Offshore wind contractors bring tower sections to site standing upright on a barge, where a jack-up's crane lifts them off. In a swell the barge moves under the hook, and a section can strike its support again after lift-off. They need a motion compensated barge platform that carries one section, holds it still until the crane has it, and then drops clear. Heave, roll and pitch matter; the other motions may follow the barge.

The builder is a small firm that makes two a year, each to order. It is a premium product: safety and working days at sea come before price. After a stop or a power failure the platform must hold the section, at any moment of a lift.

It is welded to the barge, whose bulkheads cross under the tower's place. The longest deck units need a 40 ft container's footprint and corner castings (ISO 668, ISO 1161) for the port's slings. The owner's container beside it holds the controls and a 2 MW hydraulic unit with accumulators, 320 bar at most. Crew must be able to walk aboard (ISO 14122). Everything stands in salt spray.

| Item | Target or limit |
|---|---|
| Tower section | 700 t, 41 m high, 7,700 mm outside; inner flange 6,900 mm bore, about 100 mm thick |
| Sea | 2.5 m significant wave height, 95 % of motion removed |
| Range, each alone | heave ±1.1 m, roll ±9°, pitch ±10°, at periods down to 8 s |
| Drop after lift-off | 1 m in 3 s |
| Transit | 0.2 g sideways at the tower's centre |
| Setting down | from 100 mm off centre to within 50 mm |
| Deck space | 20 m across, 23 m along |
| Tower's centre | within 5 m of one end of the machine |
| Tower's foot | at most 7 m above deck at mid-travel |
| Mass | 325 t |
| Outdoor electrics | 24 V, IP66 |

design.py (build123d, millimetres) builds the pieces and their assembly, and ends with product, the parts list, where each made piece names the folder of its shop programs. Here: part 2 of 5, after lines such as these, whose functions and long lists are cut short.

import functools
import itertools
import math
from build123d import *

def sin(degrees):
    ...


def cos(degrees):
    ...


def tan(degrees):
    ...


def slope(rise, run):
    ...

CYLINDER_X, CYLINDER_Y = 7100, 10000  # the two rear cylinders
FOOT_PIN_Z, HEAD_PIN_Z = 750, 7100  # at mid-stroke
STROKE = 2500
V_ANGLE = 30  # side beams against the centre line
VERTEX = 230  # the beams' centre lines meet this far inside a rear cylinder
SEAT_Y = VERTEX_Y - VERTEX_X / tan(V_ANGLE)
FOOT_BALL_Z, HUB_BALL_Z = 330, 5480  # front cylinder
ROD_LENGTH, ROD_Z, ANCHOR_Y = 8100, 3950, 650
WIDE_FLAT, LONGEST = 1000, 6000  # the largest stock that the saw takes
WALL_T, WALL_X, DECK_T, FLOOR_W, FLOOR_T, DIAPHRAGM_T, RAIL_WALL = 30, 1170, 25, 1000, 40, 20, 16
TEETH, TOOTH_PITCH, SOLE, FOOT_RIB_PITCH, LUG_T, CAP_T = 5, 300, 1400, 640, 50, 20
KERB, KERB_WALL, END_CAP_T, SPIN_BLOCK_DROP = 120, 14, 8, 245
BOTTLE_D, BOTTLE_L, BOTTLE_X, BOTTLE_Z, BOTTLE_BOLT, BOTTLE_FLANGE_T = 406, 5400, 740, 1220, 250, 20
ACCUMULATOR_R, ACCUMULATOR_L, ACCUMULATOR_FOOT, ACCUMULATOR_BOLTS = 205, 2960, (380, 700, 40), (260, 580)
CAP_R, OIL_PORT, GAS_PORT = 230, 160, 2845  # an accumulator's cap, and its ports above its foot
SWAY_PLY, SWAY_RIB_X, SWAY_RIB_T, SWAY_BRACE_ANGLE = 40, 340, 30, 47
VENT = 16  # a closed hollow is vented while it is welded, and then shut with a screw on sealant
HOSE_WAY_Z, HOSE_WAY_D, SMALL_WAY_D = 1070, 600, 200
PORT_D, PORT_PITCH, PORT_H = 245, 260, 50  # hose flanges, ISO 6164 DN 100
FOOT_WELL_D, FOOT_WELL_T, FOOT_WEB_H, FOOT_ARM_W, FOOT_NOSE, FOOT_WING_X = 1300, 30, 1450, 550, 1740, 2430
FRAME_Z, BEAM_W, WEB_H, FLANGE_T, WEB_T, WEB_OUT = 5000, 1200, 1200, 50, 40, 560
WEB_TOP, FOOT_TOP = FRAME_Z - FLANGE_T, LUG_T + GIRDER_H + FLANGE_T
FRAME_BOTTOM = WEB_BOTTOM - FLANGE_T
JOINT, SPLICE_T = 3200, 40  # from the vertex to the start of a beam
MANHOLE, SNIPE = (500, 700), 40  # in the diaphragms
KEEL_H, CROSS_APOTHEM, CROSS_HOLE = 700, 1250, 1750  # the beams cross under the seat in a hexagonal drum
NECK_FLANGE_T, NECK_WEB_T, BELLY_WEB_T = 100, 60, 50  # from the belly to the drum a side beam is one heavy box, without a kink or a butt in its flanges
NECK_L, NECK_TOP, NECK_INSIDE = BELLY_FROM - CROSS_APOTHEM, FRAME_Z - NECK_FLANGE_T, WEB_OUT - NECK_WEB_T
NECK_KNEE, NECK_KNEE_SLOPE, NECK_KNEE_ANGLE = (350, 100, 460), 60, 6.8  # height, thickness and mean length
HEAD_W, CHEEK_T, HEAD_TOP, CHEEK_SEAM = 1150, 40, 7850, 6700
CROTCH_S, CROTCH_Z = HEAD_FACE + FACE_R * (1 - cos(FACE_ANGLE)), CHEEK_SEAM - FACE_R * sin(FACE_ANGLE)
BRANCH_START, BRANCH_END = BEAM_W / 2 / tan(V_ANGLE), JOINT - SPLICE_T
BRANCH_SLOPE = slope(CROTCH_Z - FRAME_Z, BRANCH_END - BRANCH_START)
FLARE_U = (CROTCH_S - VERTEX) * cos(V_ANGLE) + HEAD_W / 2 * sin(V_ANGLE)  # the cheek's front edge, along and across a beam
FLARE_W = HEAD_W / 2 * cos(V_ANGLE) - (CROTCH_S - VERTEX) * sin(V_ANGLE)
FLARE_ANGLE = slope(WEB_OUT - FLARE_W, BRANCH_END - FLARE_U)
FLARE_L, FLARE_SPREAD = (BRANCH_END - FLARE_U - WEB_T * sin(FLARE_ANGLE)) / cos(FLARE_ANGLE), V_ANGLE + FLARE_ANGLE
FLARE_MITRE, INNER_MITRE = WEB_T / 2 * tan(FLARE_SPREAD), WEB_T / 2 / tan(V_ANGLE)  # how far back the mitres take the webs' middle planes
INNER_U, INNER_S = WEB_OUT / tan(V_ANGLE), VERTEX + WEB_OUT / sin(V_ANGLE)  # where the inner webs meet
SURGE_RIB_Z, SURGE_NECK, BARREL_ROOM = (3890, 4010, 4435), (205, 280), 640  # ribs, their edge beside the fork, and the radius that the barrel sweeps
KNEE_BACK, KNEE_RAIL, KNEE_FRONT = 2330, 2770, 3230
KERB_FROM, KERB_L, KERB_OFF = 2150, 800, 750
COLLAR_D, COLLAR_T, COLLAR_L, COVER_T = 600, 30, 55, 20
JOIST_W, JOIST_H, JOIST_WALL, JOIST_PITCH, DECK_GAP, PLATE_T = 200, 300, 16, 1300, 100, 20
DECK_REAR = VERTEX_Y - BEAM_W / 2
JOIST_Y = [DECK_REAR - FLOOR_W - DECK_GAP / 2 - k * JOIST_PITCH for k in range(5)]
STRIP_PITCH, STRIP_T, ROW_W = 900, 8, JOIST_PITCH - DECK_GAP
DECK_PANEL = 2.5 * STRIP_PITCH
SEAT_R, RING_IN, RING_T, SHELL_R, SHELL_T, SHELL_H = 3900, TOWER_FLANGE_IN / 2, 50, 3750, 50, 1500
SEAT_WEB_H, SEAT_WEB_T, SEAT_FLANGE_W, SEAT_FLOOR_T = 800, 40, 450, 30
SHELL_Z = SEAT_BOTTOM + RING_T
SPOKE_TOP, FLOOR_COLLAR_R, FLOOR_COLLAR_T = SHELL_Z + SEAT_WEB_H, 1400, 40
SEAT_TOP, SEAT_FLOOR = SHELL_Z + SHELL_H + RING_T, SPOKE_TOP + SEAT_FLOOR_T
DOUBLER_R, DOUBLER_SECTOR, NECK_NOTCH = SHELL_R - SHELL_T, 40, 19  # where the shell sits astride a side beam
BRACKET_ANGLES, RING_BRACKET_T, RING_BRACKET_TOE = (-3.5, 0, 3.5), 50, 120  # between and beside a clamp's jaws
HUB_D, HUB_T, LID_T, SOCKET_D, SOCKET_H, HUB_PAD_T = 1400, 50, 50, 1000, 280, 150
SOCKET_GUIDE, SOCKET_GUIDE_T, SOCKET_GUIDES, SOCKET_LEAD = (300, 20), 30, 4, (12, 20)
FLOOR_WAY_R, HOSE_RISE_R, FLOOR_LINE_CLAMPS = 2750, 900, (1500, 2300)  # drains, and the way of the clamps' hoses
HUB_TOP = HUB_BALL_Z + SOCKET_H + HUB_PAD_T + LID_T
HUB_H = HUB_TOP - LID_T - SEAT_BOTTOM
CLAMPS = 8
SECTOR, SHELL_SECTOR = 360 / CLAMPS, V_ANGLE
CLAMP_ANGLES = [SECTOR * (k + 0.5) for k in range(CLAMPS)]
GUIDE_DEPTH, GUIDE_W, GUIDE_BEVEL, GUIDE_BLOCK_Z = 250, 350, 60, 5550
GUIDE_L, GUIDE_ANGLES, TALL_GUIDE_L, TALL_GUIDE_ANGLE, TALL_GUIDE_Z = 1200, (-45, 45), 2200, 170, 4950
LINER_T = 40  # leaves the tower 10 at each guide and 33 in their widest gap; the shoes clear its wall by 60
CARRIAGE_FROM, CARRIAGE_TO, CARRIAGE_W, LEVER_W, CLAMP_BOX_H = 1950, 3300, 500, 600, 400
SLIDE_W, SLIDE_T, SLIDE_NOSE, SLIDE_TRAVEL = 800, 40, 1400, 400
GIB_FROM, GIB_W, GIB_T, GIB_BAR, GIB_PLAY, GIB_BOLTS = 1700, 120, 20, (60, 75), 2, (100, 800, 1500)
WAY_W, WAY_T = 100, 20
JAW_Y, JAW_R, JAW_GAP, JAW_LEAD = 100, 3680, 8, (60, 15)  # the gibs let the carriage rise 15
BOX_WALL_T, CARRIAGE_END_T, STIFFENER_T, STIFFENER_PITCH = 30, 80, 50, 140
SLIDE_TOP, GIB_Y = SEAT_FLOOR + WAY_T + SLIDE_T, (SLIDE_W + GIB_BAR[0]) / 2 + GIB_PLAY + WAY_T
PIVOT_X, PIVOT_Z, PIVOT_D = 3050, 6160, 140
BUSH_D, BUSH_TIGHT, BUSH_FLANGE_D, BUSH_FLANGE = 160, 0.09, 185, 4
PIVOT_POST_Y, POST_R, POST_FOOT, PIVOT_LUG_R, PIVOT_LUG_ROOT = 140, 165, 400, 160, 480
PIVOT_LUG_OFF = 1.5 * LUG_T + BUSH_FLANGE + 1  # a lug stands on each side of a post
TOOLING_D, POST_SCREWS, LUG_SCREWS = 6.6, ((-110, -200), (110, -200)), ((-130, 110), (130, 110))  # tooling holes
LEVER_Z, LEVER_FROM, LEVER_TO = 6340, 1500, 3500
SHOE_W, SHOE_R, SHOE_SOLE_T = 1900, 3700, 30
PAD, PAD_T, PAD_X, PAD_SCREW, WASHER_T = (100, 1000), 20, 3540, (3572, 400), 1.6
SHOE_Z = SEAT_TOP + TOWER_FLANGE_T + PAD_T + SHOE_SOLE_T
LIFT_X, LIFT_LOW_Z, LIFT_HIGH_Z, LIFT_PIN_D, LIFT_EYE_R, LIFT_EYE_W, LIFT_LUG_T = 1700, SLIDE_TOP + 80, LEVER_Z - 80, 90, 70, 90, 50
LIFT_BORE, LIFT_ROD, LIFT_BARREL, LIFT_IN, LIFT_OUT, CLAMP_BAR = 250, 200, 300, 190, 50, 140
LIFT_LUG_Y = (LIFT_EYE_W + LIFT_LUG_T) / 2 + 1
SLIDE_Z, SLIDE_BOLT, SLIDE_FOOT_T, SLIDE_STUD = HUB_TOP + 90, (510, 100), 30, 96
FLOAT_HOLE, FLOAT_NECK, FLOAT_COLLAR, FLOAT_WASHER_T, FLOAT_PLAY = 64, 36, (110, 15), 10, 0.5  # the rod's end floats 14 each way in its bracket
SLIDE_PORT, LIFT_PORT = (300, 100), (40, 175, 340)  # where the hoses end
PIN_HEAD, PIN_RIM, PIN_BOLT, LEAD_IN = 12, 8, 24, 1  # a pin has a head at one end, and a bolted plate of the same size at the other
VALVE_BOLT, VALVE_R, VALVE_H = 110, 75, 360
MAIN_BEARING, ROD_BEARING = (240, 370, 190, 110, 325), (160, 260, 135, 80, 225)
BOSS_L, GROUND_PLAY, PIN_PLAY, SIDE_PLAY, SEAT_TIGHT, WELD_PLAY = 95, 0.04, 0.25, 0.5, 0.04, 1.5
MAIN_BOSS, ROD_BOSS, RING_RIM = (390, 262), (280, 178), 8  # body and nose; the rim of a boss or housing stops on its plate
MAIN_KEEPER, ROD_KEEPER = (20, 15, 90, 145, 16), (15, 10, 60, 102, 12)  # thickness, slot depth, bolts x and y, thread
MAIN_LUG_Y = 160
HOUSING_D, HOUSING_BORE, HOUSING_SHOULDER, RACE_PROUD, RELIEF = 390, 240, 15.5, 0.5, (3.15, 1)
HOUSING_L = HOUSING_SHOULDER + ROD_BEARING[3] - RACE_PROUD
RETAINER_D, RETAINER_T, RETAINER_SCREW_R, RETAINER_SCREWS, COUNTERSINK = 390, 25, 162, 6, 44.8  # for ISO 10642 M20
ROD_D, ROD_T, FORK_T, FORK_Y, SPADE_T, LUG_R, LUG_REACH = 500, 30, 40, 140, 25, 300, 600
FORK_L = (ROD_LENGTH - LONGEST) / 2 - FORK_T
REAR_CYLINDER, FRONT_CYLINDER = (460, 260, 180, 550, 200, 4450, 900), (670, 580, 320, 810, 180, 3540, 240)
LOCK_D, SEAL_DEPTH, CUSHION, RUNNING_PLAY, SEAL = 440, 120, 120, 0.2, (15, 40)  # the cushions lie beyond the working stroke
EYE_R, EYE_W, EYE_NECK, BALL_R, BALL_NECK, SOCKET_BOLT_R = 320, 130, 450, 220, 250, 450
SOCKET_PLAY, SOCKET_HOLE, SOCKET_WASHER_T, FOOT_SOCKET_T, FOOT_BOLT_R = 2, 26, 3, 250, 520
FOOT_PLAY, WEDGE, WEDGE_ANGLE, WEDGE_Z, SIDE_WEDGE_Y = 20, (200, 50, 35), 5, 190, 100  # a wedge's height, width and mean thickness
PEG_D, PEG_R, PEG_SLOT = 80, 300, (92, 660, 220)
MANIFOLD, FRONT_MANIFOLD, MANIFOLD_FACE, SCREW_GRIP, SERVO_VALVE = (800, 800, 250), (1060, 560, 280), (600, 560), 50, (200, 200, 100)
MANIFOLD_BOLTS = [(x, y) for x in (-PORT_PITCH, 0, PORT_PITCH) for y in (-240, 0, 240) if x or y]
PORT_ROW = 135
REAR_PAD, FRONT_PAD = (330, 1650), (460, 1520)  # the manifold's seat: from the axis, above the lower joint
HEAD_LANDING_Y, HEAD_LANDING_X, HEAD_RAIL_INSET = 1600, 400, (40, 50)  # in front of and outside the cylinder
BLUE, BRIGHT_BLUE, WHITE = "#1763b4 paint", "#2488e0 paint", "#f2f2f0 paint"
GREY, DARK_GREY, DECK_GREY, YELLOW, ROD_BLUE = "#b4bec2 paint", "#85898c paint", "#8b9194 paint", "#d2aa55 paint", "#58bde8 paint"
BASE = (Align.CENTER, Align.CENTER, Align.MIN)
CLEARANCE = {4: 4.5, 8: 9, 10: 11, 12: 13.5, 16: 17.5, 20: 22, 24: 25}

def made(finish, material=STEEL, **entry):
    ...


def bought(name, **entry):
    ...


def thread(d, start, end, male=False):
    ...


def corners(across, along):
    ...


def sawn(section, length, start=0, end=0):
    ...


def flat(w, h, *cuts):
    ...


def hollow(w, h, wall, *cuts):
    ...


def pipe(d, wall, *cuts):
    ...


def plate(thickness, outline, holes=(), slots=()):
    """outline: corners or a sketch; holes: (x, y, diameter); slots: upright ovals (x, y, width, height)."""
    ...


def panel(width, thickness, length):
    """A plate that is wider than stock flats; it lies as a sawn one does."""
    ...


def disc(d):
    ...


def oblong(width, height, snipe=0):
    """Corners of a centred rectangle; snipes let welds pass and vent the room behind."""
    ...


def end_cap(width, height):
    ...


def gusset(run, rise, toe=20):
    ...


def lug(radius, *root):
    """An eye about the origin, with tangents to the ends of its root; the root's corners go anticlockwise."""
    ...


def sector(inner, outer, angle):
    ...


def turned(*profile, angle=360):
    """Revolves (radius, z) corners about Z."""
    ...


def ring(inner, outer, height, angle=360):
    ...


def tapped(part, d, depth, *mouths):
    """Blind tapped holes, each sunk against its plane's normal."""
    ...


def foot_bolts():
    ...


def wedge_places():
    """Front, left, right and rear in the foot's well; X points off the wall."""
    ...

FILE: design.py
def cover_bolts():
    return corners(*[(COLLAR_D - COLLAR_T) / math.sqrt(2)] * 2)


@made(WHITE)
def make_pin_collar():
    return tapped(pipe(COLLAR_D, COLLAR_T, COLLAR_L), 12, 24, *(Plane((COLLAR_L, y, z), z_dir=(1, 0, 0)) for y, z in cover_bolts()))


@made(WHITE)
def make_pin_cover():
    return plate(COVER_T, disc(COLLAR_D + 20), [(x, y, CLEARANCE[12]) for x, y in cover_bolts()])


def flare_edge(along):
    """Outer edge of a branch's flanges, which stand out over its flared web."""
    return FLARE_W + (along - FLARE_U) * tan(FLARE_ANGLE) + BEAM_W / 2 - WEB_OUT


def on_head(along, across):
    """A point of the branch on the +t side, as (s, t)."""
    return VERTEX + along * cos(V_ANGLE) - across * sin(V_ANGLE), along * sin(V_ANGLE) + across * cos(V_ANGLE)


def branch_roof(along):
    return CROTCH_Z - FLANGE_T - max(along - BRANCH_START, 0) * tan(BRANCH_SLOPE)


@made(WHITE)
def make_branch_floor():
    root = CROTCH_S - VERTEX
    return plate(FLANGE_T, [(root * cos(V_ANGLE), -root * sin(V_ANGLE)), (BRANCH_START, -BEAM_W / 2), (BRANCH_END, -BEAM_W / 2), (BRANCH_END, BEAM_W / 2), (BRANCH_START, flare_edge(BRANCH_START)), (FLARE_U, FLARE_W)])


@made(WHITE)
def make_flare_web():  # two flats, one on the other, mitred to the cheek
    return flat(WEB_T, WEB_H / 2, FLARE_MITRE + FLARE_L + WEB_T / 2 * tan(FLARE_ANGLE), FLARE_SPREAD, FLARE_ANGLE)


@made(WHITE)
def make_flare_crest():
    inside = FLARE_U + WEB_T * sin(FLARE_ANGLE)
    knee, toe = (BRANCH_START - inside) / cos(FLARE_ANGLE), FLARE_L - 30
    return plate(WEB_T, [(0, WEB_TOP), (toe, WEB_TOP), (toe, branch_roof(inside + toe * cos(FLARE_ANGLE))), (knee, branch_roof(0)), (0, branch_roof(0))])


@made(WHITE)
def make_inner_web():  # likewise, mitred to the other branch's
    return flat(WEB_T, WEB_H / 2, INNER_MITRE + BRANCH_END - INNER_U, V_ANGLE - 90)


@made(WHITE)
def make_inner_crest():
    toe = BRANCH_END - 30
    return plate(WEB_T, [(INNER_U, WEB_TOP), (toe, WEB_TOP), *((at, branch_roof(at)) for at in (toe, BRANCH_START, INNER_U))])


@made(WHITE)
def make_crotch_plate():
    s, t = on_head(BRANCH_START, flare_edge(BRANCH_START))
    return plate(FLANGE_T, [(CROTCH_S, -HEAD_W / 2), (s, -t), (on_head(BRANCH_START, -BEAM_W / 2)[0], 0), (s, t), (CROTCH_S, HEAD_W / 2)])


@made(WHITE)
def make_branch_flange():
    length = (BRANCH_END - BRANCH_START) / cos(BRANCH_SLOPE) - FLANGE_T * tan(BRANCH_SLOPE)
    return plate(FLANGE_T, [(0, -BEAM_W / 2), (length, -BEAM_W / 2), (length, BEAM_W / 2), (0, flare_edge(BRANCH_START))])


@made(WHITE)
def make_splice_plate():
    return plate(SPLICE_T, oblong(BEAM_W, FRAME_Z - FRAME_BOTTOM + 30), slots=[(0, 0, *MANHOLE)])


def knee_half(s):
    return (s - INNER_S) * tan(V_ANGLE)


@made(WHITE)
def make_knee_flange():
    return plate(WEB_T, [(s, side * knee_half(s)) for s, side in ((KNEE_BACK, -1), (KNEE_FRONT, -1), (KNEE_FRONT, 1), (KNEE_BACK, 1))])


@made(WHITE)
def make_knee_front():
    return plate(WEB_T, oblong(2 * knee_half(KNEE_FRONT - WEB_T), WEB_H - 2 * WEB_T, SNIPE))


@made(WHITE)
def make_knee_back():
    return plate(WEB_T, oblong(2 * knee_half(KNEE_BACK), WEB_H - 2 * WEB_T, SNIPE))


@made(WHITE)
def make_knee_kerb():
    return hollow(KERB, KERB, KERB_WALL, KERB_L)


@made(WHITE, folder="tie_cap")
def make_kerb_cap():
    return end_cap(KERB, KERB)


def surge_root():
    """From the surge rod's rear ball to the head's cheek."""
    return CYLINDER_Y - ANCHOR_Y - ROD_LENGTH - (HEAD_W / 2 + LUG_T / 2 * sin(V_ANGLE)) / cos(V_ANGLE)


@made(WHITE)
def make_surge_lug():
    return plate(LUG_T, lug(LUG_R, (surge_root(), -100), (surge_root(), 500)), [(0, 0, HOUSING_D + WELD_PLAY)])


@made(WHITE)
def make_surge_gusset():  # from the lug's root along the cheek and on to the flared web
    cheek, lean = CROTCH_S - HEAD_W / 2 * tan(V_ANGLE) - LUG_T / 2 / cos(V_ANGLE), V_ANGLE - FLARE_ANGLE
    x, y, neck = cheek * cos(V_ANGLE), -cheek * sin(V_ANGLE), SURGE_NECK[1] - surge_root()
    toe = x + 350 * sin(lean), y - 350 * cos(lean)
    return plate(FLANGE_T, [(0, 0), (0, neck), (SURGE_NECK[0], neck), (toe[0] - 30, toe[1]), toe, (x, y)])


@made(DECK_GREY)
def make_head_landing():
    corner = CROTCH_S * cos(V_ANGLE) - HEAD_W / 2 * sin(V_ANGLE), -CROTCH_S * sin(V_ANGLE) - HEAD_W / 2 * cos(V_ANGLE)
    flare = corner[0] + (HEAD_LANDING_Y + corner[1]) * tan(V_ANGLE - FLARE_ANGLE)
    cheek = (HEAD_LANDING_X * sin(V_ANGLE) - HEAD_W / 2) / cos(V_ANGLE)
    return plate(PLATE_T, [(-HEAD_LANDING_X, -HEAD_LANDING_Y), (flare, -HEAD_LANDING_Y), corner, (-HEAD_LANDING_X, cheek)])


# Deck within the V; each half starts on the centre line

def side_edge(y, across=BEAM_W / 2):
    return (y - SEAT_Y) * tan(V_ANGLE) - across / cos(V_ANGLE)


def knee_edge(y):
    return CYLINDER_X - (KNEE_FRONT - (CYLINDER_Y - y) * sin(V_ANGLE)) / cos(V_ANGLE)


def row_y(row):
    """Middle of a row of deck plates; the first and the sixth are narrower."""
    return {1: DECK_REAR - FLOOR_W / 2, 6: JOIST_Y[4] - (DECK_GAP + FLOOR_W) / 2}.get(row) or JOIST_Y[row - 2] - JOIST_PITCH / 2


def joist(y):
    return hollow(JOIST_W, JOIST_H, JOIST_WALL, side_edge(y, WEB_OUT), 0, V_ANGLE)


def deck_wing(row, start=DECK_PANEL):
    front, rear = row_y(row) - ROW_W / 2, row_y(row) + ROW_W / 2
    return plate(PLATE_T, [(start, front), (side_edge(front), front), (side_edge(rear), rear), (start, rear)])


@made(WHITE)
def make_first_joist():
    return hollow(JOIST_W, JOIST_H, JOIST_WALL, knee_edge(JOIST_Y[0]), 0, -V_ANGLE)


@made(WHITE)
def make_second_joist():
    return joist(JOIST_Y[1])


@made(WHITE)
def make_third_joist():
    return joist(JOIST_Y[2])


@made(WHITE)
def make_fourth_joist():
    return joist(JOIST_Y[3])


@made(WHITE)
def make_fifth_joist():
    return hollow(JOIST_W, JOIST_H, JOIST_WALL, 2 * side_edge(JOIST_Y[4]), -V_ANGLE, V_ANGLE)


@made(WHITE)
def make_joist_pad():  # under a side beam's thick flange and flush with it, for the fifth joist
    return plate(BEAM_W / 2 - WEB_OUT, oblong(JOIST_H, JOIST_H))


@made(DECK_GREY)
def make_first_deck_plate():
    return flat(FLOOR_W, PLATE_T, knee_edge(row_y(1)), 0, -V_ANGLE)


@made(DECK_GREY)
def make_deck_panel():
    return panel(ROW_W, PLATE_T, DECK_PANEL)


@made(DECK_GREY)
def make_second_deck_plate():
    front, rear = row_y(2) - ROW_W / 2, row_y(2) + ROW_W / 2
    tip = front + (knee_edge(front) - side_edge(front)) / (2 * tan(V_ANGLE))
    return plate(PLATE_T, [(DECK_PANEL, front), (side_edge(front), front), (side_edge(tip), tip), (knee_edge(rear), rear), (DECK_PANEL, rear)])


@made(DECK_GREY)
def make_third_deck_plate():
    return deck_wing(3)


@made(DECK_GREY)
def make_fourth_deck_plate():
    return deck_wing(4)


@made(DECK_GREY)
def make_fifth_deck_plate():
    return deck_wing(5, 0)


@made(DECK_GREY)
def make_sixth_deck_plate():
    return flat(FLOOR_W, PLATE_T, 2 * side_edge(row_y(6)), -V_ANGLE, V_ANGLE)


@made(WHITE)
def make_long_deck_bar():
    return flat(60, STRIP_T, LONGEST)


@made(WHITE)
def make_middle_deck_bar():
    return flat(60, STRIP_T, 4600)


@made(WHITE)
def make_short_deck_bar():
    return flat(60, STRIP_T, 2500)


@made(WHITE)
def make_lashing_pad():
    return plate(PLATE_T, oblong(220, 160, 20), [(side * 68, 0, 40) for side in (-1, 1)])


# Seat

@made(WHITE)
def make_hub_shell():
    return ring(HUB_D / 2 - HUB_T, HUB_D / 2, HUB_H, 180)


@made(WHITE)
def make_hub_lid():
    feet = [Vector(SLIDE_BOLT[0], side * SLIDE_BOLT[1]).rotate(Axis.Z, angle) for angle in CLAMP_ANGLES for side in (-1, 1)]
    return plate(LID_T, disc(HUB_D), [(at.X, at.Y, 20) for at in (*feet, Vector(VALVE_BOLT, 0), Vector(-VALVE_BOLT, 0))])


def socket_bolts():
    return [(SOCKET_BOLT_R, 0), (0, SOCKET_BOLT_R), (-SOCKET_BOLT_R, 0), (0, -SOCKET_BOLT_R)]


@made(WHITE)
def make_hub_pad():  # X is its axis and points up; its lower face is ground flat after welding
    return tapped(sawn(disc(SOCKET_D), HUB_PAD_T), 20, 40, *(Plane((0, y, z), z_dir=(-1, 0, 0)) for y, z in socket_bolts()))


@made(WHITE)
def make_hub_collar():  # joins the pad's lower edge to the shell
    return plate(LID_T, disc(HUB_D - 2 * HUB_T), [(0, 0, SOCKET_D)])


@made(WHITE)
def make_socket_ring():  # ground after welding; it takes the side force of a leaning cylinder, before the socket's screws do
    return plate(LID_T, disc(HUB_D - 2 * HUB_T), [(0, 0, SOCKET_D + SOCKET_PLAY)])


@made(WHITE)
def make_socket_guide():  # leads the socket into its ring as the frame is lowered
    return plate(SOCKET_GUIDE_T, gusset((HUB_D - SOCKET_D) / 2 - HUB_T - SOCKET_LEAD[0] / 2, *SOCKET_GUIDE))


@made(WHITE)
def make_seat_flange():
    return flat(SEAT_FLANGE_W, RING_T, inside_round(RING_IN, SEAT_FLANGE_W / 2) - HUB_D / 2)


def inside_round(radius, across):
    """How far out a line meets a round wall, this far beside the centre."""
    return math.sqrt(radius ** 2 - across ** 2)


@made(WHITE)
def make_seat_web():
    return flat(SEAT_WEB_H, SEAT_WEB_T, inside_round(SHELL_R, SEAT_WEB_T / 2) - HUB_D / 2)


@made(WHITE)
def make_stub_web():  # from the hub to a side beam's inner end
    angle = V_ANGLE - SECTOR / 2
    return flat(SEAT_WEB_T, RING_T + SEAT_WEB_H, (CROSS_APOTHEM - FLANGE_T) / cos(angle) - HUB_D / 2, 0, angle)


@made(WHITE)
def make_upper_seat_web():  # carries a side beam's web on up to the floor
    inner, outer = (inside_round(DOUBLER_R, across) for across in (NECK_INSIDE, WEB_OUT))
    return flat(NECK_WEB_T, SPOKE_TOP - FRAME_Z, (inner + outer) / 2 - CROSS_APOTHEM, 0, slope(outer - inner, NECK_WEB_T))


@made(WHITE)
def make_seat_ring():  # the upper one bears the tower's flange
    return plate(RING_T, sector(RING_IN, SEAT_R, SECTOR))


def ring_in_wedge(apex, *edges):
    """The part of the seat's ring between two edges that run out from an apex at these angles."""
    with BuildSketch() as outline:
        Circle(SEAT_R)
        Circle(RING_IN, mode=Mode.SUBTRACT)
        Polygon(apex, *((apex[0] + SEAT_R, apex[1] + SEAT_R * tan(angle)) for angle in edges), align=None, mode=Mode.INTERSECT)
    return plate(RING_T, outline.sketch)


@made(WHITE)
def make_ring_stub():  # ends the lower ring at a side beam's outer web; X runs along that beam
    angle = 90 - V_ANGLE - SECTOR
    return ring_in_wedge((WEB_OUT / tan(angle), -WEB_OUT), -angle, 0)


@made(WHITE)
def make_rear_ring():  # the lower ring between the side beams
    return ring_in_wedge((WEB_OUT / sin(V_ANGLE), 0), -V_ANGLE, V_ANGLE)


@made(WHITE)
def make_seat_shell():
    return ring(SHELL_R, SHELL_R + SHELL_T, SHELL_H, SHELL_SECTOR)


def astride(radius, height, angle):
    with BuildPart() as shell:
        add(ring(radius, radius + SHELL_T, height, angle))
        with Locations(Rot(0, 0, (angle - NECK_NOTCH) / 2)):
            add(ring(RING_IN, SEAT_R, FRAME_Z - SHELL_Z, NECK_NOTCH), mode=Mode.SUBTRACT)
    return shell.part


@made(WHITE)
def make_notched_shell():  # sits astride a side beam
    return astride(SHELL_R, SHELL_H, SHELL_SECTOR)


@made(WHITE)
def make_shell_doubler():  # inside it, up to the floor
    return astride(DOUBLER_R, SEAT_WEB_H, DOUBLER_SECTOR)


@made(WHITE)
def make_seat_floor():
    way = FLOOR_WAY_R * cos(SECTOR / 4), FLOOR_WAY_R * sin(SECTOR / 4), SMALL_WAY_D
    return plate(SEAT_FLOOR_T, sector(FLOOR_COLLAR_R, SHELL_R, SECTOR / 2), [way])


@made(WHITE)
def make_floor_collar():  # the floor round the hub
    with BuildSketch() as outline:
        Circle(FLOOR_COLLAR_R)
        Circle(HUB_D / 2, mode=Mode.SUBTRACT)
        split(bisect_by=Plane.XZ, keep=Keep.BOTTOM)
    return plate(FLOOR_COLLAR_T, outline.sketch)


@made(WHITE)
def make_ring_bracket():
    return plate(RING_BRACKET_T, gusset(SHELL_R - RING_IN, SEAT_TOP - RING_T - SEAT_FLOOR, RING_BRACKET_TOE))


@made(WHITE)
def make_seat_gusset():
    return plate(SEAT_WEB_T, gusset(700, 650, 30))


@made(WHITE)
def make_neck_knee():  # from the shell down on to a side beam
    return flat(*NECK_KNEE, 0, -NECK_KNEE_SLOPE)


@made(DARK_GREY)
def make_tower_guide():
    return hollow(GUIDE_DEPTH, GUIDE_W, 16, GUIDE_L, 0, -GUIDE_BEVEL)


@made(DARK_GREY)
def make_tall_tower_guide():
    return hollow(GUIDE_DEPTH, GUIDE_W, 16, TALL_GUIDE_L, 0, -GUIDE_BEVEL)


def guide_liner(top):
    return flat(LINER_T, GUIDE_W, top - SEAT_TOP - (GUIDE_DEPTH + LINER_T) / 2 * tan(GUIDE_BEVEL), 0, -GUIDE_BEVEL)


@made(DARK_GREY)
def make_guide_liner():
    return guide_liner(GUIDE_BLOCK_Z + GUIDE_L)


@made(DARK_GREY)
def make_tall_guide_liner():
    return guide_liner(TALL_GUIDE_Z + TALL_GUIDE_L)


def cap_toe():
    """How far the cap runs on down the liner's bevel, to end flush with its face."""
    return (LINER_T - CAP_T * sin(GUIDE_BEVEL)) / cos(GUIDE_BEVEL)


@made(DARK_GREY)
def make_guide_cap():
    return plate(CAP_T, oblong(GUIDE_W, GUIDE_DEPTH / cos(GUIDE_BEVEL) + cap_toe(), 16))


@made(DARK_GREY)
def make_guide_block():
    return flat(SEAT_R - SHELL_R - SHELL_T, 40, 400)


# Clamp. Shoe and jaws squeeze the tower's flange and the seat's ring together with 1.9 MN, so the gibs only guide; the slide runs on acetal ways.
# When a locked tower pries at the shoe, a nitrogen cushion in the lift cylinder gives way, so that the uphill clamps share the load.

def bored(blank, d):
    """Gives the bore at the origin a lead-in on its upper face."""
    with BuildPart() as part:
        add(blank)
        chamfer(part.edges().filter_by(GeomType.CIRCLE).filter_by(lambda edge: abs(2 * edge.radius - d) < 0.01).sort_by(Axis.Z)[-1], LEAD_IN)
    return part.part


@made(WHITE)
def make_gib_bar():
    return tapped(flat(*GIB_BAR, CARRIAGE_TO - GIB_FROM), 16, 24, *(Plane((x, 0, GIB_BAR[1] / 2)) for x in GIB_BOLTS))


@made("white plastic", "acetal (POM)")
def make_slide_way():  # lies in the corner under a gib; one screw in the middle lets it grow with heat
    with BuildSketch() as section:
        Polygon((0, 0), (WAY_W, 0), (WAY_W, WAY_T), (WAY_T, WAY_T), (WAY_T, GIB_BAR[1]), (0, GIB_BAR[1]), align=None)
    return tapped(sawn(section.sketch, CARRIAGE_TO - GIB_FROM), 8, 34, Plane((GIB_BOLTS[1], WAY_T / 2, GIB_BAR[1])))


@made(WHITE)
def make_clamp_gib():
    with BuildPart() as gib:
        add(flat(GIB_W, GIB_T, CARRIAGE_TO - GIB_FROM))
        with Locations(*((x, (GIB_W - GIB_BAR[0]) / 2) for x in GIB_BOLTS)):
            Hole(CLEARANCE[16] / 2)
        with Locations((GIB_BOLTS[1], (GIB_W - WAY_T) / 2 - GIB_BAR[0])):
            Hole(CLEARANCE[8] / 2)
    return gib.part


@made(GREY)
def make_carriage_slide():
    half = [(SLIDE_NOSE, -150), (CARRIAGE_FROM, -SLIDE_W / 2), (CARRIAGE_TO + CARRIAGE_END_T, -SLIDE_W / 2)]
    return plate(SLIDE_T, half + [(x, -y) for x, y in reversed(half)])


@made(GREY)
def make_carriage_box():
    return hollow(CARRIAGE_W, CLAMP_BOX_H, BOX_WALL_T, CARRIAGE_TO - CARRIAGE_FROM)


@made(GREY)
def make_carriage_end():
    return flat(CLAMP_BOX_H, CARRIAGE_END_T, CARRIAGE_W)


@made(GREY)
def make_carriage_stiffener():  # under the pivot posts
    return plate(STIFFENER_T, oblong(CARRIAGE_W - 2 * BOX_WALL_T, CLAMP_BOX_H - 2 * BOX_WALL_T, BOX_WALL_T))


@made(GREY)
def make_lever_stiffener():  # over the lugs
    return plate(STIFFENER_T, oblong(LEVER_W - 2 * BOX_WALL_T, CLAMP_BOX_H - 2 * BOX_WALL_T, BOX_WALL_T))


@made(GREY)
def make_clamp_jaw():
    root, top = CARRIAGE_TO + CARRIAGE_END_T, SEAT_TOP - RING_T - JAW_GAP
    return plate(LUG_T, [(root, SLIDE_TOP), (root + 80, SLIDE_TOP), (JAW_R, top - 200), (JAW_R, top - JAW_LEAD[1]), (JAW_R - JAW_LEAD[0], top), (RING_IN, top), (root, SLIDE_TOP + CLAMP_BOX_H)])

@made(GREY)
def make_pivot_post():
    base = SLIDE_TOP + CLAMP_BOX_H - PIVOT_Z
    return bored(plate(LUG_T, lug(POST_R, (-POST_FOOT / 2, base), (POST_FOOT / 2, base)), [(0, 0, PIVOT_D), *((x, y, TOOLING_D) for x, y in POST_SCREWS)]), PIVOT_D)


@made(GREY)
def make_nose_lug():
    front, rear, base = SLIDE_NOSE + LUG_T - LIFT_X, CARRIAGE_FROM - CARRIAGE_END_T - LIFT_X, SLIDE_TOP - LIFT_LOW_Z
    return bored(plate(LIFT_LUG_T, [(front, base), (rear, base), (rear, LIFT_EYE_R), (front, LIFT_EYE_R)], [(0, 0, LIFT_PIN_D)]), LIFT_PIN_D)


@made(GREY)
def make_slide_bracket():
    top = SLIDE_Z - SLIDE_TOP
    return plate(LUG_T, [(-140, 0), (140, 0), (70, top + 80), (-70, top + 80)], [(0, top, FLOAT_HOLE)])


@made(GREY)
def make_bracket_rib():
    return plate(WEB_T, gusset(110, SLIDE_Z - SLIDE_TOP - 80))


@made("zinc steel")
def make_float_washer():
    return plate(FLOAT_WASHER_T, disc(FLOAT_COLLAR[0]), [(0, 0, CLEARANCE[24])])


@made(GREY)
def make_lever_box():
    return hollow(LEVER_W, CLAMP_BOX_H, BOX_WALL_T, LEVER_TO - LEVER_FROM)


@made(GREY)
def make_lever_end():
    return plate(DIAPHRAGM_T, oblong(LEVER_W, CLAMP_BOX_H, 30))


@made(GREY)
def make_pivot_lug():
    top = LEVER_Z - PIVOT_Z
    return bored(plate(LUG_T, lug(PIVOT_LUG_R, (PIVOT_LUG_ROOT / 2, top), (-PIVOT_LUG_ROOT / 2, top)), [(0, 0, BUSH_D), *((x, y, TOOLING_D) for x, y in LUG_SCREWS)]), BUSH_D)


@made(GREY)
def make_tail_lug():
    top = LEVER_Z - LIFT_HIGH_Z
    return bored(plate(LIFT_LUG_T, [(-LIFT_EYE_R, -LIFT_EYE_R), (LIFT_EYE_R, -LIFT_EYE_R), (2 * LIFT_EYE_R, top), (-2 * LIFT_EYE_R, top)], [(0, 0, LIFT_PIN_D)]), LIFT_PIN_D)


@made(GREY)
def make_shoe_face():
    top = LEVER_Z + CLAMP_BOX_H + 20 - SHOE_Z
    half = [(SHOE_W / 2, 0), (SHOE_W / 2, 80), (LEVER_W / 2 + 50, top)]
    return plate(LUG_T, half + [(-x, y) for x, y in reversed(half)])


@made(GREY)
def make_shoe_sole():  # wide holes let the pad grow with heat
    with BuildSketch() as outline:
        Circle(SHOE_R)
        with Locations((RING_IN - 20, 0)):
            Rectangle(SHOE_R, SHOE_W, align=(Align.MIN, Align.CENTER), mode=Mode.INTERSECT)
    return plate(SHOE_SOLE_T, outline.sketch, [(PAD_SCREW[0], side * PAD_SCREW[1], CLEARANCE[10]) for side in (-1, 1)])


@made("#6b4a2b plastic", "phenolic laminate")
def make_shoe_pad():  # narrow, so that the lever's arm is the same on a thick flange and a thin one
    return tapped(flat(PAD[0], PAD_T, PAD[1]), 8, PAD_T, *(Plane((PAD[1] / 2 + side * PAD_SCREW[1], PAD_X - PAD_SCREW[0], PAD_T / 2)) for side in (-1, 1)))


@bought("flanged bush 140 x 160 x 54 of high-tensile bronze with graphite plugs, self-lubricating", material="bronze", finish="bronze")
def make_pivot_bush():
    bore, outer, flange, length = PIVOT_D / 2, (BUSH_D + BUSH_TIGHT) / 2, BUSH_FLANGE_D / 2, LUG_T + BUSH_FLANGE
    return turned((bore, 0), (flange, 0), (flange, BUSH_FLANGE), (outer, BUSH_FLANGE), (outer, length - 1), (outer - 1, length), (bore + 0.5, length), (bore, length - 0.5))


def pin_grip(d):
    return (2 * (PIVOT_POST_Y + PIVOT_LUG_OFF) + LUG_T if d == PIVOT_D else 2 * LIFT_LUG_Y + LIFT_LUG_T) + 2 * SIDE_PLAY


def clevis_pin(d):
    r, head, length = (d - PIN_PLAY) / 2, d / 2 + PIN_RIM, PIN_HEAD + pin_grip(d)
    pin = turned((0, 0), (head - 1, 0), (head, 1), (head, PIN_HEAD), (r, PIN_HEAD), (r, length - 2), (r - 2, length), (0, length))
    return tapped(pin, 12, 32, *(Plane((side * PIN_BOLT, 0, length)) for side in (-1, 1)))


def pin_plate(d):
    return plate(PIN_HEAD, disc(d + 2 * PIN_RIM), [(side * PIN_BOLT, 0, CLEARANCE[12]) for side in (-1, 1)])


@made(YELLOW, "alloy steel 42CrMo4")
def make_pivot_pin():
    return clevis_pin(PIVOT_D)


@made("zinc steel", "alloy steel 42CrMo4")
def make_lift_pin():
    return clevis_pin(LIFT_PIN_D)


@made(YELLOW)
def make_pivot_pin_plate():
    return pin_plate(PIVOT_D)


@made("zinc steel")
def make_lift_pin_plate():
    return pin_plate(LIFT_PIN_D)


def eye(radius, width, bore, neck):
    """A cylinder's eye about Y, with a neck that runs to z = neck."""
    with BuildPart() as part:
        with BuildSketch(Plane.XZ):
            Circle(radius)
            with Locations((0, neck / 2)):
                Rectangle(radius, abs(neck))
            Circle(bore / 2, mode=Mode.SUBTRACT)
        extrude(amount=width / 2, both=True)
    return part.part


LIFT_CYLINDER = "hydraulic cylinder 250/200 x 250, eye ends for 90 mm pins, with load-holding valve, nitrogen cushion of 6 l in the rod and two limit switches, 350 bar"
SLIDE_CYLINDER = "hydraulic cylinder 100/63 x 400, foot mounted, collared rod end M24, with load-holding valve and two limit switches, 80 bar"


@bought(LIFT_CYLINDER, material="steel", finish=YELLOW)
def make_lift_barrel():
    r, bore, gland = LIFT_BARREL / 2, LIFT_BORE / 2, (LIFT_ROD + RUNNING_PLAY) / 2
    with BuildPart() as barrel:
        add(turned((0, 78), (r - 8, 78), (r, 86), (r, 457), (r - 8, 465), (gland, 465), (gland, 420), (bore, 420), (bore, 125), (0, 125)))
        add(eye(LIFT_EYE_R, LIFT_EYE_W, LIFT_PIN_D, 85))
        with Locations((0, LIFT_PORT[1] - 5, 270)):
            Box(2 * LIFT_PORT[0], 60, 300)  # valve and ports
    return barrel.part


@bought(LIFT_CYLINDER, material="steel", finish=ROD_BLUE)
def make_lift_rod():
    piston, r, rod = 130 + LIFT_IN - (LIFT_HIGH_Z - LIFT_LOW_Z), (LIFT_BORE - RUNNING_PLAY) / 2, LIFT_ROD / 2
    with BuildPart() as part:
        add(turned((80, piston), (r, piston), (r, piston + 45), (rod, piston + 45), (rod, -82), (0, -82), (0, piston + 300), (80, piston + 300)))
        add(eye(LIFT_EYE_R, LIFT_EYE_W, LIFT_PIN_D, -85))
    return part.part


@bought(SLIDE_CYLINDER, material="steel", finish=YELLOW, grams=60000)
def make_slide_barrel():  # z is the radius on the seat, x points down
    drop = SLIDE_Z - HUB_TOP
    with BuildPart() as barrel:
        add(turned((0, 200), (64, 200), (70, 206), (70, 954), (64, 960), (31.6, 960), (31.6, 875), (50, 875), (50, 385), (0, 385)))
        with Locations((drop - SLIDE_FOOT_T / 2, 0, SLIDE_BOLT[0])):
            Box(SLIDE_FOOT_T, 2 * SLIDE_BOLT[1] + 50, 140)
        with Locations(*(Location((drop, side * SLIDE_BOLT[1], SLIDE_BOLT[0]), (0, 90, 0)) for side in (-1, 1))):
            Cylinder(CLEARANCE[20] / 2, 70, mode=Mode.SUBTRACT)
        with Locations((20 - SLIDE_PORT[1], 0, SLIDE_PORT[0])):
            Box(40, 60, 120)  # valve and ports
    return barrel.part


@bought(SLIDE_CYLINDER, material="steel", finish=ROD_BLUE, grams=18000, threads=[thread(24, (0, 0, SLIDE_NOSE + LUG_T + FLOAT_PLAY), (0, 0, SLIDE_NOSE + SLIDE_STUD), male=True)])
def make_slide_rod():
    collar, shoulder, tip = SLIDE_NOSE - FLOAT_COLLAR[1], SLIDE_NOSE + LUG_T + FLOAT_PLAY, SLIDE_NOSE + SLIDE_STUD
    return turned((0, 790), (49.9, 790), (49.9, 870), (31.5, 870), (31.5, collar), (FLOAT_COLLAR[0] / 2, collar), (FLOAT_COLLAR[0] / 2, SLIDE_NOSE),
                  (FLOAT_NECK / 2, SLIDE_NOSE), (FLOAT_NECK / 2, shoulder), (12, shoulder), (12, tip), (0, tip))


@bought("valve block with 4/3 solenoid valves for 16 clamp cylinders, a reducing valve for the slides and a fail-shut supply valve, 24 V 60 W, 140 bar", material="steel", finish=YELLOW, grams=45000)
def make_clamp_valve_block():
    with BuildPart() as block:
        Cylinder(150, SLIDE_FOOT_T, align=BASE)
        with BuildSketch(Plane.XY.offset(SLIDE_FOOT_T)):
            RegularPolygon(VALVE_R, CLAMPS, major_radius=False)
        extrude(amount=VALVE_H - SLIDE_FOOT_T)
        with Locations((VALVE_BOLT, 0, 0), (-VALVE_BOLT, 0, 0)):
            Cylinder(CLEARANCE[20] / 2, SLIDE_FOOT_T, align=BASE, mode=Mode.SUBTRACT)
    return block.part


# Pins, bosses and spherical bearings. Bosses, housings and the clamps' pivots are welded in undersize, and then ground to size in line: the shop has no boring bar

def boss_seat(bearing, lug_face):
    """From a boss's nose to the inner face of its lug."""
    return lug_face - bearing[2] / 2 - SIDE_PLAY


MAIN_SEAT, ROD_SEAT = boss_seat(MAIN_BEARING, MAIN_LUG_Y - LUG_T / 2), boss_seat(ROD_BEARING, FORK_Y - FORK_T / 2)


def boss(bearing, sizes, seat, keeper):
    """A turned ring that is welded into a lug; the lathe can't swing the lug itself"""
    bore, (body, nose), (_, _, x, y, screw) = bearing[0] / 2, (d / 2 for d in sizes), keeper
    blank = turned((bore, 0), (nose - 1, 0), (nose, 1), (nose, seat - RING_RIM), (body + RING_RIM, seat - RING_RIM), (body + RING_RIM, seat), (body, seat),
                   (body, BOSS_L - 1), (body - 1, BOSS_L), (bore + 1, BOSS_L), (bore, BOSS_L - 1))
    return tapped(blank, screw, 1.5 * screw, *(Plane.XY.offset(BOSS_L).shift_origin((side * x, y, BOSS_L)) for side in (-1, 1)))


def pin_sizes(bearing, keeper):
    """From the pin's tip to its keeper's slot, the slot's width, and the pin's length."""
    slot = 10 + 2 * BOSS_L + bearing[2] + 2 * SIDE_PLAY
    return slot, keeper[0] + SIDE_PLAY, slot + keeper[0] + 25


def slotted_pin(bearing, keeper):
    """Ground to g6; the keeper in its flat slot holds it in and keeps it from turning."""
    r, (slot, width, length) = (bearing[0] - GROUND_PLAY) / 2, pin_sizes(bearing, keeper)
    with BuildPart() as pin:
        add(turned((0, 0), (r - 3, 0), (r, 3), (r, length - 3), (r - 3, length), (0, length)))
        with Locations((0, bearing[0] / 2 - keeper[1], slot)):
            Box(bearing[0], bearing[0], width, align=(Align.CENTER, Align.MIN, Align.MIN), mode=Mode.SUBTRACT)
    return pin.part


def keeper_plate(bearing, keeper):
    thickness, depth, x, y, screw = keeper
    edge = bearing[0] / 2 - depth + SIDE_PLAY
    outline = [(a, b + y) for a, b in oblong(2 * x + 4 * screw, 2 * (y - edge), 8)]
    return plate(thickness, outline, [(side * x, y, CLEARANCE[screw]) for side in (-1, 1)])


def inner_ring(bearing):
    bore, _, width, _, sphere = bearing
    with BuildPart() as part:
        Sphere(sphere / 2)
        Cylinder(sphere, width, mode=Mode.INTERSECT)
        Hole(bore / 2)
    return part.part


def outer_ring(bearing):
    _, outside, _, width, sphere = bearing
    with BuildPart() as part:
        Cylinder(outside / 2, width)
        Sphere((sphere + RUNNING_PLAY) / 2, mode=Mode.SUBTRACT)
    return part.part


@made(WHITE)
def make_main_boss():
    return boss(MAIN_BEARING, MAIN_BOSS, MAIN_SEAT, MAIN_KEEPER)


@made(BLUE, folder="main_boss")
def make_foot_boss():
    return boss(MAIN_BEARING, MAIN_BOSS, MAIN_SEAT, MAIN_KEEPER)


@made(WHITE)
def make_fork_boss():
    return boss(ROD_BEARING, ROD_BOSS, ROD_SEAT, ROD_KEEPER)


@made("zinc steel", "alloy steel 42CrMo4")
def make_main_pin():
    return slotted_pin(MAIN_BEARING, MAIN_KEEPER)


@made("zinc steel", "alloy steel 42CrMo4")
def make_rod_pin():
    return slotted_pin(ROD_BEARING, ROD_KEEPER)


@made("zinc steel")
def make_main_keeper():
    return keeper_plate(MAIN_BEARING, MAIN_KEEPER)


@made(WHITE)
def make_rod_keeper():
    return keeper_plate(ROD_BEARING, ROD_KEEPER)


def retainer_screws():
    return [(RETAINER_SCREW_R * cos(360 * k / RETAINER_SCREWS), RETAINER_SCREW_R * sin(360 * k / RETAINER_SCREWS)) for k in range(RETAINER_SCREWS)]


def housing_rim(plate_t):
    """The length of rim that centres the bearing in a plate."""
    return HOUSING_SHOULDER + (ROD_BEARING[3] - plate_t) / 2


def housing(plate_t):
    bore, seat, outer, top, relief = HOUSING_BORE / 2, (ROD_BEARING[1] - SEAT_TIGHT) / 2, HOUSING_D / 2, HOUSING_L, HOUSING_SHOULDER + RELIEF[0]
    rim, rim_l = outer + RING_RIM, housing_rim(plate_t)
    body = turned((bore, 0), (rim - 2, 0), (rim, 2), (rim, rim_l), (outer, rim_l), (outer, top - 2), (outer - 2, top), (seat + 1, top), (seat, top - 1),
                  (seat, relief), (seat + RELIEF[1], relief), (seat + RELIEF[1], HOUSING_SHOULDER), (bore, HOUSING_SHOULDER))
    return tapped(body, 20, 30, *(Plane((x, y, top)) for x, y in retainer_screws()))


@made(BLUE)
def make_anchor_housing():
    return housing(LUG_T)


@made(WHITE, folder="anchor_housing")
def make_frame_housing():
    return housing(LUG_T)


@made(BLUE)
def make_sway_anchor_housing():
    return housing(2 * SWAY_PLY)


@made(WHITE, folder="sway_anchor_housing")
def make_sway_frame_housing():
    return housing(2 * SWAY_PLY)


@made("zinc steel")
def make_bearing_retainer():  # takes the side thrust of a sloping rod; its screws lie flush, clear of the fork
    with BuildPart() as retainer:
        add(plate(RETAINER_T, disc(RETAINER_D), [(0, 0, HOUSING_BORE)]))
        with Locations(*((x, y, RETAINER_T / 2) for x, y in retainer_screws())):
            CounterSinkHole(CLEARANCE[20] / 2, COUNTERSINK / 2, counter_sink_angle=90)
    return retainer.part


MAIN_SPHERICAL = "sealed spherical plain bearing GE 240 FW-2RS, 240 x 370 x 190, PTFE lined"
ROD_SPHERICAL = "sealed spherical plain bearing GE 160 FW-2RS, 160 x 260 x 135, PTFE lined"


@bought(MAIN_SPHERICAL, material="steel", finish="steel")
def make_main_bearing_ball():
    return inner_ring(MAIN_BEARING)


@bought(MAIN_SPHERICAL, material="steel", finish="steel")
def make_main_bearing_race():
    return outer_ring(MAIN_BEARING)


@bought(ROD_SPHERICAL, material="steel", finish="steel")
def make_rod_bearing_ball():
    return inner_ring(ROD_BEARING)


@bought(ROD_SPHERICAL, material="steel", finish="steel")
def make_rod_bearing_race():
    return outer_ring(ROD_BEARING)


# Constraint rod; a fork's pin is at its origin

@made(WHITE)
def make_rod_tube():
    return pipe(ROD_D, ROD_T, LONGEST)


@made(WHITE)
def make_fork_root():
    return plate(FORK_T, oblong(ROD_D + 40, ROD_D), [(0, 0, VENT)])


@made(WHITE)
def make_fork_cheek():
    return plate(FORK_T, lug(ROD_D / 2, (FORK_L, -ROD_D / 2), (FORK_L, ROD_D / 2)), [(0, 0, ROD_BOSS[0] + WELD_PLAY)])


@made(WHITE)
def make_fork_spade():
    slot = FORK_Y - FORK_T / 2
    half = [(520, -slot), (-100, -slot), (-100, -250), (250, -400), (700, -400), (FORK_L + FORK_T, -ROD_D / 2 - 20)]
    return plate(SPADE_T, half + [(x, -y) for x, y in reversed(half)])


# Main cylinders. Three chambers: gas bears the dead weight on one, and the other two are driven. The gas acts on the ring under the piston
# at the front, and in the hollow rod at the rear, where the weight is small. Above its gland a rear cylinder has a sleeve that grips the rod unless oil opens it.
# Their maker's bores from the manifold to the chambers and the sleeve, and the rings that secure the bearings in the eyes, are left out

def chambers(cylinder):
    """Floor and roof of the bore, above the lower joint."""
    roof = cylinder[5] - cylinder[6]
    return roof - STROKE - cylinder[4] - 2 * CUSHION, roof


def barrel_inside(cylinder):
    """The barrel's profile from the mouth of the gland inward, with the rod seal's groove and the inner tube."""
    bore, rod, tube, _, _, top, _ = cylinder
    (floor, roof), gland, groove = chambers(cylinder), (rod + RUNNING_PLAY) / 2, rod / 2 + SEAL[0]
    seal = roof + SEAL_DEPTH
    return [(gland, top), (gland, seal + SEAL[1]), (groove, seal + SEAL[1]), (groove, seal), (gland, seal), (gland, roof), (bore / 2, roof), (bore / 2, floor),
            (tube / 2, floor), (tube / 2, roof - 20), (tube / 4, roof - 20), (tube / 4, floor), (12, floor), (12, floor - 45), (0, floor - 45)]


def piston_z(cylinder, length):
    """Underside of the piston, from the upper joint."""
    return chambers(cylinder)[0] + CUSHION + STROKE / 2 - length


def piston_rod(cylinder, length, shoulder):
    bore, rod, tube, _, piston, *_ = cylinder
    low, r, inside = piston_z(cylinder, length), (bore - RUNNING_PLAY) / 2, (tube + RUNNING_PLAY) / 2
    seal, groove, roof = low + piston / 2, bore / 2 - SEAL[0], low + STROKE + piston + 2 * CUSHION + 30
    return turned((inside, low), (r, low), (r, seal), (groove, seal), (groove, seal + SEAL[1]), (r, seal + SEAL[1]), (r, low + piston), (rod / 2, low + piston),
                  (rod / 2, -shoulder), (0, -shoulder), (0, roof), (inside, roof))


def manifold_seat(pad):
    """Where the manifold bolts on a barrel: on its -X side, with Y downward."""
    return Plane((-pad[0], 0, pad[1]), x_dir=(0, 1, 0), z_dir=(-1, 0, 0))


def barrel_threads(cylinder, pad):
    seat, floor = manifold_seat(pad), chambers(cylinder)[0]
    bolts = [thread(24, seat.from_local_coords((x, y, 0)), seat.from_local_coords((x, y, -46))) for x, y in MANIFOLD_BOLTS]
    return [*bolts, thread(24, (0, 0, floor), (0, 0, floor - 45))]


def manifold_pad(cylinder, pad):
    with BuildPart() as part:
        with BuildSketch(manifold_seat(pad)):
            Rectangle(*MANIFOLD_FACE)
        extrude(amount=-pad[0] / 2)
        Cylinder(cylinder[3] / 2 - 10, cylinder[5], align=BASE, mode=Mode.SUBTRACT)
        with Locations(manifold_seat(pad)), Locations(*MANIFOLD_BOLTS):
            Hole(12, 46)
    return part.part


def ball_end(way):
    with BuildPart() as end:
        Sphere(BALL_R)
        with Locations((0, 0, way * BALL_NECK / 2)):
            Cylinder(150, BALL_NECK)
    return end.part


REAR_UNIT = "three-chamber hydraulic cylinder 460/260/180 x 2740, eye ends, with a fail-safe rod lock of 4 MN, end cushions of 120 and three position sensors, 420 bar"
FRONT_UNIT = "three-chamber hydraulic cylinder 670/580/320 x 2740, ball ends in lined sockets, with end cushions of 120 and three position sensors, 420 bar"


@bought(REAR_UNIT, material="steel", finish=WHITE, threads=barrel_threads(REAR_CYLINDER, REAR_PAD))
def make_rear_barrel():
    r, lock, top, gland = REAR_CYLINDER[3] / 2, LOCK_D / 2, REAR_CYLINDER[5], chambers(REAR_CYLINDER)[1] + SEAL_DEPTH
    outside = [(0, EYE_NECK), (310, EYE_NECK), (310, 540), (290, 540), (290, 1080), (310, 1080), (310, 1170), (r, 1200), (r, gland - 40), (lock, gland), (lock, top - 20), (lock - 20, top)]
    with BuildPart() as barrel:
        add(turned(*outside, *barrel_inside(REAR_CYLINDER)))
        add(eye(EYE_R, EYE_W, MAIN_BEARING[1] - SEAT_TIGHT, EYE_NECK))
        add(manifold_pad(REAR_CYLINDER, REAR_PAD))
    return barrel.part


@bought(REAR_UNIT, material="steel", finish="chrome")
def make_rear_piston_rod():
    with BuildPart() as rod:
        add(piston_rod(REAR_CYLINDER, HEAD_PIN_Z - FOOT_PIN_Z, EYE_NECK))
        add(eye(EYE_R, EYE_W, MAIN_BEARING[1] - SEAT_TIGHT, -EYE_NECK))
    return rod.part


@bought(REAR_UNIT, material="PTFE", finish="black plastic")
def make_rear_piston_seal():
    return ring(REAR_CYLINDER[0] / 2 - SEAL[0], REAR_CYLINDER[0] / 2 - 0.02, SEAL[1])


@bought(REAR_UNIT, material="PTFE", finish="black plastic")
def make_rear_rod_seal():
    return ring(REAR_CYLINDER[1] / 2 + 0.02, REAR_CYLINDER[1] / 2 + SEAL[0], SEAL[1])


def sensor_probes():
    with BuildPart() as probes:
        add(turned((0, -30), (12, -30), (12, 0), (40, 0), (40, 80), (0, 80)))
        with PolarLocations(24, 3):
            Box(12, 12, STROKE + 2 * CUSHION + 100, align=BASE)
    return probes.part


@bought(REAR_UNIT, material="stainless steel 316", finish="stainless steel", threads=[thread(24, (0, 0, 0), (0, 0, -30), male=True)])
def make_rear_position_sensor():
    return sensor_probes()


@bought(FRONT_UNIT, material="steel", finish=BRIGHT_BLUE, threads=barrel_threads(FRONT_CYLINDER, FRONT_PAD))
def make_front_barrel():
    r, top = FRONT_CYLINDER[3] / 2, FRONT_CYLINDER[5]
    with BuildPart() as barrel:
        add(turned((0, BALL_NECK), (r - 40, BALL_NECK), (r, BALL_NECK + 40), (r, top - 30), (r - 30, top), *barrel_inside(FRONT_CYLINDER)))
        add(ball_end(1))
        Cylinder(PEG_D / 2, 2 * PEG_R, rotation=(90, 0, 0))  # pegs in the foot socket's slot keep the barrel from turning
        add(manifold_pad(FRONT_CYLINDER, FRONT_PAD))
    return barrel.part


@bought(FRONT_UNIT, material="steel", finish="chrome")
def make_front_piston_rod():
    with BuildPart() as rod:
        add(piston_rod(FRONT_CYLINDER, HUB_BALL_Z - FOOT_BALL_Z, BALL_NECK - 20))
        add(ball_end(-1))
    return rod.part


@bought(FRONT_UNIT, material="PTFE", finish="black plastic")
def make_front_piston_seal():
    return ring(FRONT_CYLINDER[0] / 2 - SEAL[0], FRONT_CYLINDER[0] / 2 - 0.02, SEAL[1])


@bought(FRONT_UNIT, material="PTFE", finish="black plastic")
def make_front_rod_seal():
    return ring(FRONT_CYLINDER[1] / 2 + 0.02, FRONT_CYLINDER[1] / 2 + SEAL[0], SEAL[1])


@bought(FRONT_UNIT, material="stainless steel 316", finish="stainless steel", threads=[thread(24, (0, 0, 0), (0, 0, -30), male=True)])
def make_front_position_sensor():
    return sensor_probes()


def socket_cup():
    return turned((0, -SOCKET_H), (320, -SOCKET_H), (320, 40), (290, 70), (0, 70))


@bought(FRONT_UNIT, material="steel", finish=BRIGHT_BLUE)
def make_ball_socket():  # its flange has a lead-in for the ring in the hub
    r = SOCKET_D / 2
    with BuildPart() as socket:
        add(turned((0, -SOCKET_H), (r - SOCKET_LEAD[0], -SOCKET_H), (r, SOCKET_LEAD[1] - SOCKET_H), (r, SCREW_GRIP - SOCKET_H), (0, SCREW_GRIP - SOCKET_H)))
        add(socket_cup())
        Sphere(BALL_R + RUNNING_PLAY / 2, mode=Mode.SUBTRACT)
        with Locations(*socket_bolts()):
            Hole(SOCKET_HOLE / 2)
    return socket.part


@bought(FRONT_UNIT, material="steel", finish=BRIGHT_BLUE)
def make_foot_socket():  # its thick base brings the load out to the well's walls; it has room for their weld distortion, and a sloping seat for each wedge
    r, back = FOOT_WELL_D / 2 - FOOT_WELL_T - FOOT_PLAY, FOOT_PLAY - FOOT_WELL_D / 2
    with BuildPart() as socket:
        with BuildSketch(Plane.XY.offset(-SOCKET_H)):
            Circle(r)
            Polygon((0, r), (back + 100, r), (back, r - 100), (back, 100 - r), (back + 100, -r), (0, -r), align=None)
        extrude(amount=FOOT_SOCKET_T)
        chamfer(socket.faces().sort_by(Axis.Z)[0].edges(), 20)  # clears the welds
        with Locations(*(Location((0, 0, -FOOT_BALL_Z), (0, 0, 90)) * place * Location((WEDGE[2], 0, 0), (0, 0, -WEDGE_ANGLE)) for place in wedge_places())):
            Box(WEDGE[1], 2 * WEDGE[0], 2 * WEDGE[1], align=(Align.MAX, Align.CENTER, Align.CENTER), mode=Mode.SUBTRACT)
        add(socket_cup())
        Sphere(BALL_R + RUNNING_PLAY / 2, mode=Mode.SUBTRACT)
        Box(*PEG_SLOT, mode=Mode.SUBTRACT)
        with Locations(*((x, y, FOOT_SOCKET_T - SOCKET_H) for x, y in foot_bolts())):
            CounterBoreHole(SOCKET_HOLE / 2, 22, FOOT_SOCKET_T - SCREW_GRIP)
    return socket.part


def manifold_block(sizes):
    with BuildPart() as block:
        Box(*sizes, align=BASE)
        chamfer(block.edges().filter_by(Axis.Z), 10)
        with Locations(*((x, y, sizes[2]) for x, y in MANIFOLD_BOLTS)):
            CounterBoreHole(CLEARANCE[24] / 2, 22, sizes[2] - SCREW_GRIP)
    return block.part


@bought("cylinder manifold with two servo valves, a release valve for the rod lock, and a fail-shut seat valve DN 100, relief valve and pressure sensor for each of three chambers, 24 V 6.5 A, 420 bar, three ports ISO 6164 DN 100", material="steel", finish=WHITE, grams=1150000)
def make_manifold():
    with BuildPart() as block:
        add(manifold_block(MANIFOLD))
        with Locations((0, 0, MANIFOLD[2])), GridLocations(PORT_PITCH, 1, 2, 1):
            Box(*SERVO_VALVE, align=BASE)
        with Locations((0, 330, MANIFOLD[2])), GridLocations(PORT_PITCH, 1, 3, 1):
            Cylinder(60, 90, align=BASE)  # seat valves
        with Locations(Location((0, MANIFOLD[1] / 2, MANIFOLD[2] / 2), (-90, 0, 0))), GridLocations(PORT_PITCH, 1, 3, 1):
            Cylinder(PORT_D / 2, PORT_H, align=BASE)
    return block.part


@bought("cylinder manifold with two servo valves, six fail-shut seat valves DN 100 and a relief valve and pressure sensor for each of three chambers, 24 V 5.5 A, 420 bar, six ports ISO 6164 DN 100", material="steel", finish=WHITE, grams=1200000)
def make_front_manifold():  # the four lower ports lead to the passive ring, each through a seat valve of its own
    with BuildPart() as block:
        add(manifold_block(FRONT_MANIFOLD))
        with Locations((0, -PORT_ROW, FRONT_MANIFOLD[2])), GridLocations(3 * PORT_PITCH, 1, 2, 1):
            Box(*SERVO_VALVE, align=BASE)
        for y, ports in ((-PORT_ROW, 2), (PORT_ROW, 4)):
            with Locations((0, y, FRONT_MANIFOLD[2])), GridLocations(PORT_PITCH, 1, ports, 1):
                Cylinder(PORT_D / 2, PORT_H, align=BASE)
    return block.part


@bought("piston accumulator 360 x 2700, 275 l, 350 bar, ports DN 100, with fill valve and burst disc", material="steel", finish=BLUE, grams=1300000)
def make_accumulator():
    with BuildPart() as vessel:
        add(turned((0, 40), (170, 40), (ACCUMULATOR_R, 120), (ACCUMULATOR_R, 2750), (CAP_R, 2760), (CAP_R, 2930), (200, ACCUMULATOR_L), (0, ACCUMULATOR_L), (0, 2850), (180, 2850), (180, 150), (0, 150)))
        Box(*ACCUMULATOR_FOOT, align=BASE)
        with Locations(*corners(*ACCUMULATOR_BOLTS)):
            Cylinder(CLEARANCE[24] / 2 + 0.5, ACCUMULATOR_FOOT[2], align=BASE, mode=Mode.SUBTRACT)
    return vessel.part


@bought("nitrogen bottle 406 x 5400, 560 l, 350 bar, with mounting flange", material="steel", finish="#1c2f4a paint", grams=1050000)
def make_gas_bottle():
    r = BOTTLE_D / 2
    with BuildPart() as bottle:
        add(turned((0, 0), (0, -60), (r - 20, -60), (r - 20, 200 - BOTTLE_L), (0, 60 - BOTTLE_L), (0, -BOTTLE_L), (40, -BOTTLE_L), (r, 180 - BOTTLE_L), (r, 0)))
        with BuildSketch():
            Circle(r + 30)
            SlotCenterToCenter(2 * BOTTLE_BOLT, 60, rotation=90)
            with Locations((0, BOTTLE_BOLT), (0, -BOTTLE_BOLT)):
                Circle(CLEARANCE[16] / 2, mode=Mode.SUBTRACT)
        extrude(amount=BOTTLE_FLANGE_T)
    return bottle.part
